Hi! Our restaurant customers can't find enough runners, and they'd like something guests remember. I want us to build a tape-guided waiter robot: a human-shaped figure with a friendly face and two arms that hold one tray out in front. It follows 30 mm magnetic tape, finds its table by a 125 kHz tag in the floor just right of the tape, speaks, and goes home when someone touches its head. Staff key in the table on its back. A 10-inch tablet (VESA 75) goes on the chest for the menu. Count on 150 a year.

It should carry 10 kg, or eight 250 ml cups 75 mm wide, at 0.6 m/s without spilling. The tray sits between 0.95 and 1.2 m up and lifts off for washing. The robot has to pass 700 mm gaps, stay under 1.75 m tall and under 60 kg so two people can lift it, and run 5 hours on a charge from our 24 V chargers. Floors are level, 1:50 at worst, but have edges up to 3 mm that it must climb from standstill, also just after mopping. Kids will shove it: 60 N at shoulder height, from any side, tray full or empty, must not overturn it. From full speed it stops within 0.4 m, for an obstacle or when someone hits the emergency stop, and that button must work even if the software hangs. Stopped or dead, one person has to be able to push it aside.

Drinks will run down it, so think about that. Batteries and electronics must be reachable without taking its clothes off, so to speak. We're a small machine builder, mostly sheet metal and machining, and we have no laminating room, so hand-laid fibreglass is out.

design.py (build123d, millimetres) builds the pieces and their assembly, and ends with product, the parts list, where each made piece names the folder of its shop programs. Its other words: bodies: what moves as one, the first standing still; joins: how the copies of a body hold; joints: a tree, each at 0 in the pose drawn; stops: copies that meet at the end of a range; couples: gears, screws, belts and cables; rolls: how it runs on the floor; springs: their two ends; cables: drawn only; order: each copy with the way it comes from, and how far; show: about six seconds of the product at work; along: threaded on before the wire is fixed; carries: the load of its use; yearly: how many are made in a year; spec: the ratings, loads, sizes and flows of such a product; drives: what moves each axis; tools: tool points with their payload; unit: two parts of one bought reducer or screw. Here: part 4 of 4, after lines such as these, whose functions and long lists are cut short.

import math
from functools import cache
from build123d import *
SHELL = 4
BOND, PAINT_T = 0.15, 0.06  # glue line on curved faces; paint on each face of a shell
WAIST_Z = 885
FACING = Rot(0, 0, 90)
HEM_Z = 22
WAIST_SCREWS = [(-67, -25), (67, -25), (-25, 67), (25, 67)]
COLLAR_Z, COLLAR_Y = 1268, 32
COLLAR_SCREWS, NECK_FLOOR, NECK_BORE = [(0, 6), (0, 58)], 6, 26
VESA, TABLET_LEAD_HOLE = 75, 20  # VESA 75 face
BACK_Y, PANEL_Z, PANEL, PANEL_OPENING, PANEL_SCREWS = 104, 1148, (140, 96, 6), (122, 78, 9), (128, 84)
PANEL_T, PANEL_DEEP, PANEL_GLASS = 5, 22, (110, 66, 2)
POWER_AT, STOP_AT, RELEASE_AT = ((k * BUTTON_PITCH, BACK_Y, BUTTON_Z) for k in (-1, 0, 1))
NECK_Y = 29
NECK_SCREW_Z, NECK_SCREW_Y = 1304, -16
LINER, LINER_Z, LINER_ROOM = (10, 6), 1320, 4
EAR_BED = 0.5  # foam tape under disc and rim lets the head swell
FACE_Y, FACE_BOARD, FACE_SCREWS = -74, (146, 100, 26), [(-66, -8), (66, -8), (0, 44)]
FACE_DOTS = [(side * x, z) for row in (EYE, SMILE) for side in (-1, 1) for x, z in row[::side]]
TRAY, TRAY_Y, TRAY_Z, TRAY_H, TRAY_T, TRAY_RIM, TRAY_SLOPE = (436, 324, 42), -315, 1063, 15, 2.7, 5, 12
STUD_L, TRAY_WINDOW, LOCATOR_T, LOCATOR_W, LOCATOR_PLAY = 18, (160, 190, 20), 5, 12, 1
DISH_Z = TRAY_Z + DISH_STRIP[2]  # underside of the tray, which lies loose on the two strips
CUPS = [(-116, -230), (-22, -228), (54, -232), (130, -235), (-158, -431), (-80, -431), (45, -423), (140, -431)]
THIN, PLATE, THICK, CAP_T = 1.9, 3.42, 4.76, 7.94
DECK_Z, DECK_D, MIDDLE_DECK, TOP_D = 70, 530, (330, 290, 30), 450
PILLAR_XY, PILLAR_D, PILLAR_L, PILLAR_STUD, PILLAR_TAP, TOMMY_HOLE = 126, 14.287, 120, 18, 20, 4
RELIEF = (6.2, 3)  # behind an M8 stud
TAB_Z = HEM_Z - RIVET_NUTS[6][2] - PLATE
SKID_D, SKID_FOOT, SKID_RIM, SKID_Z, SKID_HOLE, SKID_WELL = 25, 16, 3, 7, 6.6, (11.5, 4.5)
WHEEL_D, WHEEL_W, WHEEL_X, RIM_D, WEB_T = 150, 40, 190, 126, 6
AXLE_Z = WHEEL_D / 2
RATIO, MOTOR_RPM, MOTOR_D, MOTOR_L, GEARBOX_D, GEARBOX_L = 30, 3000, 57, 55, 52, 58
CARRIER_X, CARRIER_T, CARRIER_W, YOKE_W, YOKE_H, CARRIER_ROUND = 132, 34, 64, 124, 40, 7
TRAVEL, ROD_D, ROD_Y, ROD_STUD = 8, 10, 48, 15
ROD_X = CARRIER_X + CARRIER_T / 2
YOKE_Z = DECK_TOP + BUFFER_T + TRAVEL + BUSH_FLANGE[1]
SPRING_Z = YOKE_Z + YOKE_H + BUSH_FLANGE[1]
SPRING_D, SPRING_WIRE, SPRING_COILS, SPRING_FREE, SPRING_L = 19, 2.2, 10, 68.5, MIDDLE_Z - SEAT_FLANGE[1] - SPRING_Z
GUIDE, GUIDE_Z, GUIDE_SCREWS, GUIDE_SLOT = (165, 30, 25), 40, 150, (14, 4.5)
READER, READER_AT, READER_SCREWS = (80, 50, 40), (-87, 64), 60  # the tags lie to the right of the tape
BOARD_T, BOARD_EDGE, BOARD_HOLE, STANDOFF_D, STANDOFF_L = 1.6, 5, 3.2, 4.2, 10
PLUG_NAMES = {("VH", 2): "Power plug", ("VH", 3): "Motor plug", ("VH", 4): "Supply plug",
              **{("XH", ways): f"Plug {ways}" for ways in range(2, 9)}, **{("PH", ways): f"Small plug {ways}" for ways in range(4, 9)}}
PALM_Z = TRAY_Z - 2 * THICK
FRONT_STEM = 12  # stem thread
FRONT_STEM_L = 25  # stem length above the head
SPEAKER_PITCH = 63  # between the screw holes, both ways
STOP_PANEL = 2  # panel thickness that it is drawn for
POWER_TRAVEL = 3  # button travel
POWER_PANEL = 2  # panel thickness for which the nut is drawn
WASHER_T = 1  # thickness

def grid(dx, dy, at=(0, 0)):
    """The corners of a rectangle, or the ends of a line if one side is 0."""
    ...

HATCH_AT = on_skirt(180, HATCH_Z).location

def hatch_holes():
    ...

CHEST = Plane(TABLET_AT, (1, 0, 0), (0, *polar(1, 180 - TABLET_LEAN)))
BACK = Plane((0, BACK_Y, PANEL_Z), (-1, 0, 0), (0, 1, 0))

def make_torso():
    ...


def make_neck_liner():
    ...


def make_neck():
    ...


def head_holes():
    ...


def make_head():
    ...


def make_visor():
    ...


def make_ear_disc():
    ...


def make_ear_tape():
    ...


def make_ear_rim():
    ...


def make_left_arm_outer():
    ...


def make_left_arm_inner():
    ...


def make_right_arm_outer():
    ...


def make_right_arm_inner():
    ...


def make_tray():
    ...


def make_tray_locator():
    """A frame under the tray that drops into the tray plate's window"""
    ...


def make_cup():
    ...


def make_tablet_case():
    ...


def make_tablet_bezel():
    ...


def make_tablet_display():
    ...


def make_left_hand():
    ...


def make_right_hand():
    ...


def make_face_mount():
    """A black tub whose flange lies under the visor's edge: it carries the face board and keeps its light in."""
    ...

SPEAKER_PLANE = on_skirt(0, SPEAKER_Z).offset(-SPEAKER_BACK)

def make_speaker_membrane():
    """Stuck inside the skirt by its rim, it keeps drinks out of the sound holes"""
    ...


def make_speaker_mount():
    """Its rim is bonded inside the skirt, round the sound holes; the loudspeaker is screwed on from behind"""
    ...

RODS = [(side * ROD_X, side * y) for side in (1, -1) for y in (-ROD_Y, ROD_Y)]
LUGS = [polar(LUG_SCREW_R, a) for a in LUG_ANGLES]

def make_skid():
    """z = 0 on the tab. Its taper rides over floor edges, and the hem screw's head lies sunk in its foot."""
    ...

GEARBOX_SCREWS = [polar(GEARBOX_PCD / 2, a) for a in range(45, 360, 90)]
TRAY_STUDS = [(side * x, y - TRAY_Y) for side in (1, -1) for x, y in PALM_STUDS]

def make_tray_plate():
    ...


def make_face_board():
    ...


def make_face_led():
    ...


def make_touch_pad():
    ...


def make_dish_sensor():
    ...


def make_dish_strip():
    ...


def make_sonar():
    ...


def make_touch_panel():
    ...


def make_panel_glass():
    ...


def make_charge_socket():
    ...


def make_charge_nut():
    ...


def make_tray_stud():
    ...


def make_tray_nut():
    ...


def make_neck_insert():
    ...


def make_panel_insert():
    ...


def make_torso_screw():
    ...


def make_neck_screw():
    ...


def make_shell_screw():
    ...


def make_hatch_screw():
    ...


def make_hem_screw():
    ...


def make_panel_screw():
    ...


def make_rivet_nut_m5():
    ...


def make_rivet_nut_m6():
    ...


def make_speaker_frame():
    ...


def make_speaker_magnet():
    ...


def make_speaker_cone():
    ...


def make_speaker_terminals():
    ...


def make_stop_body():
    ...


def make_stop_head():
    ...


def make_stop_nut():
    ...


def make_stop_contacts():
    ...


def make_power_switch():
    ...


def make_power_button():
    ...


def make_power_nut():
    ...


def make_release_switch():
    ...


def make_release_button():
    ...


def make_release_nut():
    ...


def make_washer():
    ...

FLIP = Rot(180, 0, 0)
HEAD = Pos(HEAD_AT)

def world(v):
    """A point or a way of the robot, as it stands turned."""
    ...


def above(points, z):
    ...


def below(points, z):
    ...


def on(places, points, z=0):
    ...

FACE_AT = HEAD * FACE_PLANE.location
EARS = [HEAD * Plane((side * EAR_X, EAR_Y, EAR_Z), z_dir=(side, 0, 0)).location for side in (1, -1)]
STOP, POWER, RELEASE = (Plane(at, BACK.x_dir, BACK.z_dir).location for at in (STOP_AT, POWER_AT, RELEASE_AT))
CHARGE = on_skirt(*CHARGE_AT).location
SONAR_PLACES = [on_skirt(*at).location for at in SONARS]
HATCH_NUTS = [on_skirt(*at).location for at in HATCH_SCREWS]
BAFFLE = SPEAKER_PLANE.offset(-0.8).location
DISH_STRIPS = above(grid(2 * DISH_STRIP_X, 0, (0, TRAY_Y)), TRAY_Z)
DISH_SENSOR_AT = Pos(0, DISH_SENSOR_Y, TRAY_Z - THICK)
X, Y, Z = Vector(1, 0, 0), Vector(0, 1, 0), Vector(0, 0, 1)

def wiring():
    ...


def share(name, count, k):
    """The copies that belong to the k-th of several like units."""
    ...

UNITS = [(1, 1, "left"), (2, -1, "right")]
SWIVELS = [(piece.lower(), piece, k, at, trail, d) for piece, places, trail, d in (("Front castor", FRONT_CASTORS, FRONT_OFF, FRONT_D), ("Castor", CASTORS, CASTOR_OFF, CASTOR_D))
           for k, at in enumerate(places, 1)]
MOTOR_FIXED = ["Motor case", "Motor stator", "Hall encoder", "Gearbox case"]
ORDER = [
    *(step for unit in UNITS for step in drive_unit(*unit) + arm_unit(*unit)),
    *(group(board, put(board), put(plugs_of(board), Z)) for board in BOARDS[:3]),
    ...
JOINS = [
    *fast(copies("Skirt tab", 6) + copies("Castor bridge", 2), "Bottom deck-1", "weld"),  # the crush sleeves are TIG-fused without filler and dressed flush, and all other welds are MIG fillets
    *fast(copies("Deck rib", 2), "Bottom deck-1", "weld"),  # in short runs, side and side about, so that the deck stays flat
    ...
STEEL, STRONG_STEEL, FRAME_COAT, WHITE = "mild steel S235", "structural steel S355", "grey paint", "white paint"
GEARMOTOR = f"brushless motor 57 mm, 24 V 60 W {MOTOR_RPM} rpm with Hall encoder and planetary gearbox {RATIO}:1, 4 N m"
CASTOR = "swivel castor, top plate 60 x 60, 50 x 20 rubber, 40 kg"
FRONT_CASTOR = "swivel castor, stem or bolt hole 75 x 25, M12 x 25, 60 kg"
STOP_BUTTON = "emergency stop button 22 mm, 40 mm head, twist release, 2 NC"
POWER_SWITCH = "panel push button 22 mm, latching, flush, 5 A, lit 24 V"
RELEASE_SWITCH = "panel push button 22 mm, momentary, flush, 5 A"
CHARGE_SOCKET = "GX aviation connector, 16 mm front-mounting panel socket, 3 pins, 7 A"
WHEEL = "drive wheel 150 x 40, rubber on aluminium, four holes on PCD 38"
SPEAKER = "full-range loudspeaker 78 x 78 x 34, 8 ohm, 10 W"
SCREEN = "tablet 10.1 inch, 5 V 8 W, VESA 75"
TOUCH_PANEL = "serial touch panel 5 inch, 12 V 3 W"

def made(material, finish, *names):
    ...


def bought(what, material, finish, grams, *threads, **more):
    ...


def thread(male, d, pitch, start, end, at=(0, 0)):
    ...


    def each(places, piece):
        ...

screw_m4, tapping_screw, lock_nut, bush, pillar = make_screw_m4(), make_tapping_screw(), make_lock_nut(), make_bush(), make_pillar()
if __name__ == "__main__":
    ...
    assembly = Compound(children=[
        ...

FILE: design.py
        *each(below(LUGS, HEM_Z), make_rivet_nut_m6()),  # Rivet nut M6
        *each(below(LUGS, TAB_Z), make_skid()),  # Skid
        *each(below(LUGS, SKID_Z + SKID_WELL[1]), make_hem_screw()),  # Hem screw
        *each(HATCH_NUTS + below(WAIST_SCREWS, WAIST_Z), make_rivet_nut_m5()),  # Rivet nut M5
        *each([HATCH_AT * at.offset(2 * PAINT_T).location for at, d in hatch_holes()], make_hatch_screw()),  # Hatch screw
        *each(below(WAIST_SCREWS, WAIST_Z - SHELL - WASHER_T), make_shell_screw()),  # Shell screw
        *each(below(WAIST_SCREWS, WAIST_Z - SHELL), make_washer()),  # Washer
        *each(SONAR_PLACES, make_sonar()),  # Sonar
        FACING * CHARGE * make_charge_socket(),  # Charge socket-1
        FACING * CHARGE * FLIP * Pos(0, 0, SHELL + 0.35) * make_charge_nut(),  # Charge nut-1
        FACING * SPEAKER_PLANE.location * make_speaker_mount(),  # Speaker mount-1
        FACING * SPEAKER_PLANE.location * make_speaker_membrane(),  # Speaker membrane-1
        FACING * BAFFLE * make_speaker_frame(),  # Speaker frame-1
        FACING * BAFFLE * make_speaker_magnet(),  # Speaker magnet-1
        FACING * BAFFLE * make_speaker_cone(),  # Speaker cone-1
        FACING * BAFFLE * make_speaker_terminals(),  # Speaker terminals-1
        *each(on([BAFFLE * FLIP], grid(SPEAKER_PITCH, SPEAKER_PITCH)), tapping_screw),  # Tapping screw
        FACING * make_torso(),  # Torso-1
        FACING * CHEST.location * make_tablet_case(),  # Tablet case-1
        FACING * CHEST.location * make_tablet_bezel(),  # Tablet bezel-1
        FACING * CHEST.location * make_tablet_display(),  # Tablet display-1
        *each(on([CHEST.location * FLIP], grid(VESA, VESA), SHELL) + above(COLLAR_SCREWS, COLLAR_Z + NECK_FLOOR), make_torso_screw()),  # Torso screw
        FACING * BACK.location * make_touch_panel(),  # Touch panel-1
        FACING * BACK.location * make_panel_glass(),  # Panel glass-1
        *each(on([BACK.location], grid(*PANEL_SCREWS), PANEL_T), make_panel_screw()),  # Panel screw
        *each(on([BACK.location], grid(*PANEL_SCREWS)), make_panel_insert()),  # Panel insert
        FACING * STOP * make_stop_body(),  # Stop body-1
        FACING * STOP * make_stop_head(),  # Stop head-1
        FACING * STOP * Pos(0, 0, STOP_PANEL - SHELL) * make_stop_nut(),  # Stop nut-1
        FACING * STOP * make_stop_contacts(),  # Stop contacts-1
        FACING * POWER * make_power_switch(),  # Power switch-1
        FACING * POWER * make_power_button(),  # Power button-1
        FACING * POWER * Pos(0, 0, POWER_PANEL - SHELL) * make_power_nut(),  # Power nut-1
        FACING * RELEASE * make_release_switch(),  # Release switch-1
        FACING * RELEASE * make_release_button(),  # Release button-1
        FACING * RELEASE * Pos(0, 0, POWER_PANEL - SHELL) * make_release_nut(),  # Release nut-1
        FACING * make_left_arm_outer(),  # Left arm outer-1
        FACING * make_left_arm_inner(),  # Left arm inner-1
        FACING * make_right_arm_outer(),  # Right arm outer-1
        FACING * make_right_arm_inner(),  # Right arm inner-1
        FACING * make_left_hand(),  # Left hand-1
        FACING * make_right_hand(),  # Right hand-1
        FACING * Pos(0, TRAY_Y, TRAY_Z - THICK) * make_tray_plate(),  # Tray plate-1
        *each([Pos(0, TRAY_Y, 0) * at for at in below(TRAY_STUDS, TRAY_Z)], make_tray_stud()),  # Tray stud
        *each([Pos(0, TRAY_Y, 0) * at for at in below(TRAY_STUDS, PALM_Z)], make_tray_nut()),  # Tray nut
        *each(DISH_STRIPS, make_dish_strip()),  # Dish strip
        FACING * DISH_SENSOR_AT * make_dish_sensor(),  # Dish sensor-1
        FACING * Pos(0, TRAY_Y, DISH_Z) * make_tray(),  # Tray-1
        FACING * Pos(0, TRAY_Y, DISH_Z - LOCATOR_T) * make_tray_locator(),  # Tray locator-1
        *each(above(CUPS, DISH_Z + TRAY_T), make_cup()),  # Cup
        FACING * make_neck(),  # Neck-1
        FACING * Pos(0, NECK_Y, LINER_Z) * make_neck_liner(),  # Neck liner-1
        FACING * Pos(0, NECK_SCREW_Y, NECK_SCREW_Z) * Rot(90, 0, 0) * make_neck_screw(),  # Neck screw-1
        *each([HEAD * head_holes()[1][0].location, *above(COLLAR_SCREWS, COLLAR_Z)], make_neck_insert()),  # Neck insert
        FACING * HEAD * make_head(),  # Head-1
        FACING * HEAD * make_visor(),  # Visor-1
        FACING * HEAD * make_face_mount(),  # Face mount-1
        FACING * HEAD * make_touch_pad(),  # Touch pad-1
        FACING * FACE_AT * make_face_board(),  # Face board-1
        *each(on([FACE_AT], FACE_DOTS, BOARD_T), make_face_led()),  # Face LED
        *each(on([FACE_AT], FACE_SCREWS, BOARD_T), tapping_screw),  # Tapping screw
        *each(EARS, make_ear_tape()),  # Ear tape
        *each(on(EARS, [(0, 0)], EAR_BED), make_ear_rim()),  # Ear rim
        *each(on(EARS, [(0, 0)], EAR_BED), make_ear_disc()),  # Ear disc
    ])

product = {
    "name": "Tape-guided waiter robot",
    "yearly": 150,
    "pieces": {
        **made("PA6", WHITE, "Skirt", "Head"),
        **made("PA6", "#c4161c paint", "Torso"),
        **made("ABS", WHITE, "Hatch", "Neck", "Left arm outer", "Left arm inner", "Right arm outer", "Right arm inner", "Left hand", "Right hand"),
        **made("ABS", "white plastic", "Tray", "Tray locator", "Arm former"),
        **made("resin", "black plastic", "Face mount", "Speaker mount"),
        **made("acrylic", "clear dark blue", "Visor"),
        **made("acrylic", "#e6c3c8 plastic", "Ear disc"),
        **made("aluminium 6061-T6", "polished aluminium", "Ear rim"),
        **made("aluminium 6061-T6", "aluminium", "Carrier"),
        **made("aluminium 5052-H32", "aluminium", "Tray plate", "Sensor bracket"),
        **made(STRONG_STEEL, FRAME_COAT, "Bottom deck"),  # it bears the whole robot on one skid
        **made(STEEL, FRAME_COAT, "Deck rib", "Castor bridge", "Middle deck", "Top deck", "Skirt tab", "Battery holder", "Upright", "Mast foot", "Waist plate", "Mast cap", "Shoulder seat"),
        **made(STEEL, "zinc steel", "Arm stub", "Crush sleeve", "Shoulder flange", "Bearing cap"),
        **made(STRONG_STEEL, "zinc steel", "Arm core", "Palm plate"),
        **made("free-cutting steel 11SMnPb30", "zinc steel", "Hub", "Bearing spacer", "Skid"),
        "Pillar": {**made("free-cutting steel 11SMnPb30", "zinc steel", "Pillar")["Pillar"],
                   "threads": [thread(False, 8, 1.25, 0, PILLAR_TAP), thread(True, 8, 1.25, PILLAR_L + RELIEF[1], PILLAR_L + PILLAR_STUD)]},
        **made("spring steel", "spring steel", "Spring"),
        **made("acetal (POM)", "white plastic", "Spring seat"),
        **made("rubber", "black rubber", "Drop buffer", "Battery mat"),
        **made("FR4", "green", "Main board", "Driver board"),
        **made("FR4", "#0a0a78 plastic", "Face board"),
        "Motor case": bought(GEARMOTOR, "aluminium", "black paint", 170),
        "Motor stator": bought(GEARMOTOR, "electrical steel", "copper", 290),
        "Hall encoder": bought(GEARMOTOR, "FR4", "green", 5),
        "Motor rotor": bought(GEARMOTOR, "steel", "steel", 135),
        "Gearbox case": bought(GEARMOTOR, "steel", "steel", 430, *(thread(False, 4, 0.7, 0, -10, at) for at in GEARBOX_SCREWS)),
        "Gearbox output": bought(GEARMOTOR, "steel", "steel", 320),
        "Key": bought("parallel key DIN 6885 A 4 x 4 x 20", "steel C45", "steel", 2.4),
        "Bearing inner": {"bought": "BEARING 6804"},
        "Bearing outer": {"bought": "BEARING 6804"},
        "Circlip": bought("shaft circlip DIN 471 20 x 1.2, groove 19 x 1.3", "spring steel", "blackened spring steel", 1.3, flexible=True),
        "Wheel centre": bought(WHEEL, "aluminium", "aluminium", 260),
        "Tyre": bought(WHEEL, "rubber", "black rubber", 230),
        "Guide rod": bought("hardened ground guide shaft 10 f7 x 120, M8 stud at each end", "hardened shaft steel", "chrome", 85,
                            thread(True, 8, 1.25, 0, -ROD_STUD), thread(True, 8, 1.25, PILLAR_L, PILLAR_L + ROD_STUD)),
        "Bush": bought("flanged sintered bush 10 x 16 x 10, flange 22 x 3", "sintered bronze", "bronze", 11.6),
        "Castor plate": bought(CASTOR, "zinc steel", "zinc steel", 86),
        "Castor fork": bought(CASTOR, "zinc steel", "zinc steel", 93),
        "Castor wheel": bought(CASTOR, "rubber", "grey", 33),
        "Front castor head": bought(FRONT_CASTOR, "zinc steel", "zinc steel", 69, thread(True, FRONT_STEM, 1.75, 0, FRONT_STEM_L)),
        "Front castor fork": bought(FRONT_CASTOR, "zinc steel", "zinc steel", 118),
        "Front castor wheel": bought(FRONT_CASTOR, "rubber", "grey", 101),
        "Hatch seal": bought("self-adhesive soft closed-cell EPDM foam strip 8 x 5, 1 m", "foam", "light grey rubber", 5),
        "Hatch spacer": bought("self-adhesive nylon spacer washer 10 x 5.3 x 2.4", "PA6", "white plastic", 0.13),
        "Shoulder seal": bought("self-adhesive soft closed-cell EPDM foam pad 48 x 100 x 6, with a 36 mm hole", "foam", "black rubber", 3),
        "Speaker membrane": bought("waterproof acoustic membrane 96 x 0.3, with a self-adhesive rim 5 wide", "PET", "black rubber", 2, flexible=True),
        "Ear tape": bought("round pad of double-sided acrylic foam tape, 92 x 0.5", "foam", "light grey rubber", 2),
        "Neck liner": bought("self-adhesive EPDM foam strip 10 x 6, 120 long", "foam", "black rubber", 1),
        "Battery": bought("sealed lead-acid battery 12 V 20 Ah, 181 x 77 x 167", "ABS", "dark grey plastic", 5800),
        "Battery pad": bought("self-adhesive EPDM foam strip 80 x 20 x 6", "foam", "black rubber", 1.5),
        "Battery strap": bought("hook-and-loop webbing strap 38 x 650", "webbing", "black fabric", 25, flexible=True),
        "Guide sensor": bought("magnetic tape guide sensor 165 mm, CAN, 12 V 1 W", "aluminium", "black paint", 200, *(thread(False, 4, 0.7, 0, 8, at) for at in grid(GUIDE_SCREWS, 0))),
        "Tag reader": bought("RFID floor tag reader 125 kHz, 12 V 1 W", "ABS", "dark grey plastic", 130, *(thread(False, 4, 0.7, 0, -8, at) for at in grid(READER_SCREWS, 0))),
        "Converter 12V": bought("potted DC-DC converter 24 V to 12 V, 5 A", "aluminium", "aluminium", 110),
        "Converter 5V": bought("potted DC-DC converter 24 V to 5 V, 3 A", "aluminium", "aluminium", 100),
        "Sonar controller": bought("ultrasonic ranging controller, 6 channels, I2C, 12 V 1 W", "ABS", "black plastic", 70),
        "Voice module": bought("MP3 voice module with amplifier, serial, 12 V 10 W", "ABS", "blue plastic", 80),
        "Radio module": bought("radio module 433 MHz with aerial, serial, 5 V 0.5 W", "aluminium", "black paint", 50),
        "DIN rail": bought("top-hat rail EN 60715 35 x 15 x 248", "zinc steel", "zinc steel", 125),
        "Brake resistor": bought("aluminium-housed braking resistor 8.2 ohm, 60 W", "aluminium", "aluminium", 70),
        "Charge diode": bought("rail blocking diode module, 60 V 10 A", "PA6", "grey plastic", 45),
        "Charge fuse": bought("rail fuse holder with fuse 10 x 38, 6 A", "PA6", "white plastic", 60),
        "Fuse holder": bought("rail fuse holder with fuse 10 x 38, 15 A", "PA6", "white plastic", 60),
        "Control fuse": bought("rail fuse holder with fuse 10 x 38, 1 A", "PA6", "white plastic", 60),
        "Undervoltage relay": bought("rail undervoltage relay 24 V DC, 2 A, opens after 30 s under 23 V, closes over 25 V, own draw 1 mA", "PA6", "light grey plastic", 65),
        "Inrush limiter": bought("rail DC inrush current limiter 24 V 16 A, 2.2 ohm with timed bypass", "PA6", "grey plastic", 70),
        "Breaker": bought("rail circuit breaker DC, 1 pole, 16 A", "PA6", "white plastic", 105),
        "Relay": bought("rail relay 1 NO + 1 NC, 25 A at 24 V DC, coil 24 V 2 W", "PA6", "light grey plastic", 125),
        "Terminal block": bought("rail distribution terminal block, 12 ways, 41 A", "PA6", "blue plastic", 45),
        "Power plug": bought("board socket with keyed plug JST VH, 2 ways, 10 A", "PA6", "white plastic", 2),
        "Motor plug": bought("board socket with keyed plug JST VH, 3 ways, 10 A", "PA6", "white plastic", 3),
        "Supply plug": bought("board socket with keyed plug JST VH, 4 ways, 10 A", "PA6", "white plastic", 4),
        **{f"Plug {ways}": bought(f"board socket with keyed plug JST XH, {ways} ways, 3 A", "PA6", "white plastic", ways / 4) for series, ways in PLUG_NAMES if series == "XH"},
        **{f"Small plug {ways}": bought(f"board socket with keyed plug JST PH, {ways} ways, 2 A", "PA6", "white plastic", ways / 8) for series, ways in PLUG_NAMES if series == "PH"},
        "Line plug": bought("latching wire-to-wire plug and socket JST SM, 6 ways, 3 A", "PA6", "black plastic", 2),
        "Torso plug": bought("latching wire-to-wire plug and socket Micro-Fit 3.0, 12 ways, 5 A", "PA6", "black plastic", 5),
        "Charge plug": bought("latching wire-to-wire plug and socket JST EL, 3 ways, 10 A", "PA6", "white plastic", 4),
        "Battery plug": bought("keyed battery plug and socket XT60, 2 ways, 30 A", "PA6", "yellow plastic", 7),
        "Post cover": bought("insulating boot for a 12 mm battery post", "rubber", "black rubber", 2),
        "Loom clip": bought("self-adhesive nylon cable clip, 10 mm", "PA6", "black plastic", 0.8),
        "Face LED": bought("surface-mount LED PLCC-2 with dome lens, blue, 20 mA", "epoxy", "#d8ecff plastic", 0.05),
        "Touch pad": bought("capacitive touch sensor pad 50 mm, 3.3 V", "ABS", "black plastic", 6),
        "Dish strip": bought("force-sensing resistor strip 15 x 260 with non-slip rubber face, 0.2 to 100 N", "PET", "black rubber", 7),
        "Dish sensor": bought("self-zeroing switch module for force-sensing resistors, 50 x 36 x 8, 3.3 V", "ABS", "white plastic", 18),
        "Sonar": bought("closed-face ultrasonic sensor 40 kHz, for a 19 mm hole", "ABS", "#dcdcdc plastic", 9),
        "Speaker frame": bought(SPEAKER, "zinc steel", "zinc steel", 112),
        "Speaker magnet": bought(SPEAKER, "hard ferrite", "black ferrite", 62),
        "Speaker terminals": bought(SPEAKER, "tinned brass on fibre board", "tin", 0.5),
        "Speaker cone": bought(SPEAKER, "paper", "black paper", 3, flexible=True),
        "Tablet case": bought(SCREEN, "ABS", "white plastic", 380, *(thread(False, 4, 0.7, 0, 8, at) for at in grid(VESA, VESA))),
        "Tablet bezel": bought(SCREEN, "PC", "#20242e plastic", 40),
        "Tablet display": bought(SCREEN, "LCD", "#dce8fa plastic", 150),
        "Touch panel": bought(TOUCH_PANEL, "ABS", "black plastic", 170),
        "Panel glass": bought(TOUCH_PANEL, "LCD", "#2038c8 plastic", 40),
        "Stop body": bought(STOP_BUTTON, "PA6", "black plastic", 14, thread(True, 22, 1.5, -13, -0.5)),
        "Stop head": bought(STOP_BUTTON, "PA6", "red plastic", 14),
        "Stop nut": bought(STOP_BUTTON, "PA6", "grey plastic", 4, thread(False, 22, 1.5, -8, -2)),
        "Stop contacts": bought(STOP_BUTTON, "PA6", "grey plastic", 17),
        "Power switch": bought(POWER_SWITCH, "stainless steel 304", "stainless steel", 29, thread(True, 22, 1, 0, -16)),
        "Power button": bought(POWER_SWITCH, "stainless steel 304", "stainless steel", 5),
        "Power nut": bought(POWER_SWITCH, "nickel brass", "nickel", 5, thread(False, 22, 1, -2, -5)),
        "Release switch": bought(RELEASE_SWITCH, "stainless steel 304", "stainless steel", 29, thread(True, 22, 1, 0, -16)),
        "Release button": bought(RELEASE_SWITCH, "stainless steel 304", "stainless steel", 5),
        "Release nut": bought(RELEASE_SWITCH, "nickel brass", "nickel", 5, thread(False, 22, 1, -2, -5)),
        "Charge socket": bought(CHARGE_SOCKET, "zinc alloy", "nickel", 12, thread(True, 16, 1, 0, -12)),
        "Charge nut": bought(CHARGE_SOCKET, "brass", "nickel", 2, thread(False, 16, 1, 0, 3)),
        "Grommet": bought("rubber grommet for a 30 mm hole, 30 x 24, 2 mm panel", "rubber", "black rubber", 4.2, flexible=True),
        "Beam bushing": bought("open nylon snap bushing for a 12 mm hole, panel to 2.2", "PA6", "black plastic", 0.4, flexible=True),
        "Core bushing": bought("ribbed nylon cable bushing for the end of a 19 x 2 tube", "PA6", "black plastic", 0.5, flexible=True),
        "Snap bushing": bought("open nylon snap bushing for a 20 mm hole, panel to 3.5", "PA6", "black plastic", 0.8, flexible=True),
        "Cable tie": bought("cable tie 4.8 x 250", "PA6", "black plastic", 1.6, flexible=True),
        "Standoff": {"bought": "STANDOFF M3x10"},
        "Rivet nut M5": bought("blind rivet nut M5, flat head, sheet 3-5.5, steel", "zinc steel", "zinc steel", 2.2, thread(False, 5, 0.8, -9, -14.5)),
        "Rivet nut M6": bought("blind rivet nut M6, flat head, sheet 3-5.5, steel", "zinc steel", "zinc steel", 4.7, thread(False, 6, 1, -10, -16.5)),
        "Washer": bought("large or penny washer ISO7093 M5, 15 x 1, zinc steel", "mild steel", "zinc steel", 1.2),
        "Neck insert": {"bought": "INSERT M4x4"},
        "Panel insert": {"bought": "INSERT M3x4"},
        "Panel screw": {"bought": "ISO7045 M3x10", "finish": "blackened steel"},
        "Neck screw": {"bought": "ISO7380 M4x16", "finish": "blackened steel"},
        "Screw M4": {"bought": "ISO7380 M4x8"},
        "Torso screw": {"bought": "ISO7380 M4x10"},
        "Shell screw": {"bought": "ISO7380 M5x20"},
        "Hatch screw": {"bought": "ISO7380 M5x25"},
        "Castor screw": {"bought": "ISO7380 M6x10"},
        "Hem screw": {"bought": "ISO7380 M6x30"},
        "Gearbox screw": {"bought": "ISO4762 M4x35"},
        "Wheel screw": {"bought": "ISO4762 M5x12"},
        "Pillar screw": {"bought": "ISO4762 M8x16"},
        "Arm bolt": {"bought": "ISO4762 M8x35"},
        "Tray stud": {"bought": "STUD M5x18"},
        "Tray nut": {"bought": "ISO7040 M5"},
        "Clinch nut M4": {"bought": "CLINCH M4"},
        "Clinch nut M6": {"bought": "CLINCH M6"},
        "Board screw": {"bought": "ISO7045 M3x6"},
        "Tapping screw": {"bought": "TAPPING 2.9x9.5", "finish": "blackened steel"},
        "Lock nut": {"bought": "ISO7040 M8"},
        "Castor nut": {"bought": "ISO7040 M12"},
        "Cup": bought("paper cup 250 ml", "card", "white paper", 6, prop=True),
    },
    "bodies": {
        "frame": ["Bottom deck-1"],
        **{f"{name} carrier": [*(f"{n}-{k}" for n in ("Carrier", "Bearing cap", *MOTOR_FIXED)), *share("Bearing outer", 2, k), *share("Bush", 2, k), *share("Bush", 2, k + 2),
                               *share("Gearbox screw", 4, k), *share("Screw M4", 4, k)] for k, side, name in UNITS},
        **{f"{name} wheel": [*(f"{n}-{k}" for n in ("Hub", "Gearbox output", "Key", "Bearing spacer", "Circlip", "Wheel centre", "Tyre")),
                             *share("Bearing inner", 2, k), *share("Wheel screw", 4, k)] for k, side, name in UNITS},
        **{f"{name} rotor": [f"Motor rotor-{k}"] for k, side, name in UNITS},
        **{f"{name} {part} {k}": [f"{piece} {part}-{k}"] for name, piece, k, *_ in SWIVELS for part in ("fork", "wheel")},
        "stop button": ["Stop head-1"],
        "power button": ["Power button-1"],
        "release button": ["Release button-1"],
    },

    "joints": [
        *(joint for k, side, name in UNITS for joint in (
            {"name": f"{name} suspension", "type": "slide", "on": "frame", "moves": f"{name} carrier", "at": world((side * ROD_X, 0, YOKE_Z)), "axis": world(Z),
             "range": [-TRAVEL, TRAVEL]},  # the wheel drops where the floor falls away
            {"name": f"{name} wheel", "type": "hinge", "on": f"{name} carrier", "moves": f"{name} wheel", "at": world((side * WHEEL_X, 0, AXLE_Z)), "axis": world(X)},
            {"name": f"{name} rotor", "type": "hinge", "on": f"{name} carrier", "moves": f"{name} rotor", "at": world((side * (CARRIER_X - GEARBOX_L), 0, AXLE_Z)), "axis": world(X)})),
        *(joint for name, piece, k, (x, y), trail, d in SWIVELS for joint in (
            {"name": f"{name} swivel {k}", "type": "hinge", "on": "frame", "moves": f"{name} fork {k}", "at": world((x, y, DECK_Z)), "axis": world(Z)},
            {"name": f"{name} wheel {k}", "type": "hinge", "on": f"{name} fork {k}", "moves": f"{name} wheel {k}", "at": world((x, y + trail, d / 2)), "axis": world(X)})),
        {"name": "stop button", "type": "slide", "on": "frame", "moves": "stop button", "at": world(STOP_AT), "axis": world(-Y), "range": [0, 5]},
        {"name": "power button", "type": "slide", "on": "frame", "moves": "power button", "at": world(POWER_AT), "axis": world(-Y), "range": [0, POWER_TRAVEL]},
        {"name": "release button", "type": "slide", "on": "frame", "moves": "release button", "at": world(RELEASE_AT), "axis": world(-Y), "range": [0, POWER_TRAVEL]},
    ],
    "stops": [stop for k, side, name in UNITS for stop in (
        {"joint": f"{name} suspension", "at": TRAVEL, "between": [f"Bush-{2 * k}", f"Spring seat-{2 * k}"]},
        {"joint": f"{name} suspension", "at": -TRAVEL, "between": [f"Bush-{2 * k + 4}", f"Drop buffer-{2 * k}"]})],
    "springs": [{"copy": f"Spring-{k}", "from": ["frame", world((x, y, SPRING_Z + SPRING_L))], "to": ["left carrier" if x > 0 else "right carrier", world((x, y, SPRING_Z))]}
                for k, (x, y) in enumerate(RODS, 1)],
    "couples": [{"follows": f"{name} rotor", "drive": f"{name} wheel", "ratio": RATIO, "between": [f"Motor rotor-{k}", f"Gearbox output-{k}"], "unit": True} for k, side, name in UNITS],
    # 0.19 N m x 30 x 0.75 = 4.3 N m; the drivers limit the current to 8 A, which gives 10 N m
    "drives": [{"joint": f"{name} wheel", "by": [f"Motor stator-{k}", f"Motor rotor-{k}"], "rated": 4, "peak": 10, "speed": MOTOR_RPM * 6 / RATIO, "brake": False} for k, side, name in UNITS],
    "rolls": {"along": world(-Y), "wheels": [*([f"{name} wheel", f"Tyre-{k}"] for k, side, name in UNITS), *([f"{name} wheel {k}", f"{piece} wheel-{k}"] for name, piece, k, *_ in SWIVELS)]},
    "tools": [{"on": "Tray-1", "at": world((0, TRAY_Y, DISH_Z + TRAY_T)), "payload_kg": 10}],
    "carries": [{"on": ["Tray-1"], "newtons": 98}],
    # Screws of wheels, gearboxes, caps, castors, pillars and arms go in with medium threadlocker. The M8 screws and nuts of pillars and arms are drawn to 12 N m.
    "joins": JOINS,
    # Rails
    #   24 V, 15 A: two blocks in series, each on its own plug > fuse > breaker > main relay > plus block > red leads > converters
    #   24 V control, 1 A: breaker > control fuse > undervoltage relay > power button > main relay's coil and lamp, and > both stop contacts > both drive relays' coils > main board
    #   low battery: the controller warns and drives home at 23.6 V; under 23 V the undervoltage relay drops all three coils and the lamp, which leaves 1 mA, until charging lifts it over 25 V
    #   0 V: minus block > a black lead each to the battery, both converters, both drivers, undervoltage relay, main relay's coil, inrush limiter, release button and charge socket
    #   charging, 4 A: socket > blocking diode, which keeps its pins dead > 6 A fuse > the load side of the 15 A fuse
    #   24 V drives, 2 x 3.3 A, 2 x 8 A for seconds: plus block > two drive relays in series > inrush limiter (12 A into the empty capacitors) > red leads > drivers
    #   stop: either drive relay cuts the drivers off, and its NC contact lays the brake resistor across them; with 10 kg on the level, 0.6 m/s ends within 0.35 m, at 0.9 m/s2 at most; down 1:50 it takes 0.57 m, too far without the shoe brakes
    #   the controller keeps to 0.6 m/s, ramps at 0.3 m/s2 and brakes for obstacles at 0.8 m/s2 (0.23 m)
    #   it is for level floors, 1:50 at most; there tyre and gear drag, 15 N against 12 N, is too thin to hold it, and the shoe brakes are not in this model yet
    #   release, 3.5 A at most: the brake resistor returns through the release button's NC contact. Stopped or off, the robot rolls aside with about 15 N
    #   while that button is held, and is braked again when it is let go
    #   12 V, 5 A: converter > orange lead > main board > touch panel, voice, guide bar, tag reader, sonar controller, face, and 3.3 V for controller, touch pad and dish sensor
    #   5 V, 3 A: converter > orange lead > main board > tablet, radio
    # Loads
    #   each motor: its driver board, by a black lead for the phases and a grey one for the Hall encoder; braking is electric; there is no fan
    #   guide bar (CAN) and tag reader: main board, blue leads; five sonars: sonar controller, black leads; loudspeaker: voice module, two cores
    #   tablet, touch panel, face with touch pad, dish sensor (through the left arm's core, a plug at each end): main board, grey leads up the mast
    #   two dish strips, which carry the tray and so feel a load anywhere on it: dish sensor, flat tails
    #   orange, grey, blue and yellow leads and the black motor and sonar leads have several cores, returns included, and each is drawn as one
    #   stop button, power button: the coils of their relays, yellow leads up the mast; release button: two black leads up the mast; the charge socket's third pin: main board, yellow lead
    # The shell is wired at the bench. Buttons and tablet meet the mast's loom in the torso plug, behind the touch panel;
    # sonars, loudspeaker and charge socket plug in just behind the hatch
    "cables": wiring(),
    "order": ORDER,
    "show": [
        {"move": {"power button": 3}, "seconds": 0.4},
        {"light": True, "seconds": 0.3},
        {"move": {"roll": 450}, "seconds": 1.4},
        {"move": {"roll": 520, "left suspension": 4, "right suspension": 4}, "seconds": 0.3},
        {"move": {"roll": 700, "left suspension": 0, "right suspension": 0}, "seconds": 0.8},
        {"move": {"roll": 620, **{f"{name} swivel {k}": 180 for name, piece, k, *_ in SWIVELS}}, "seconds": 1},
        {"move": {"roll": 0}, "seconds": 1.8},
    ],
    "spec": {"grams": 51000, "size": [None, 592, 1580], "volts": 24, "run_hours": 5},
}
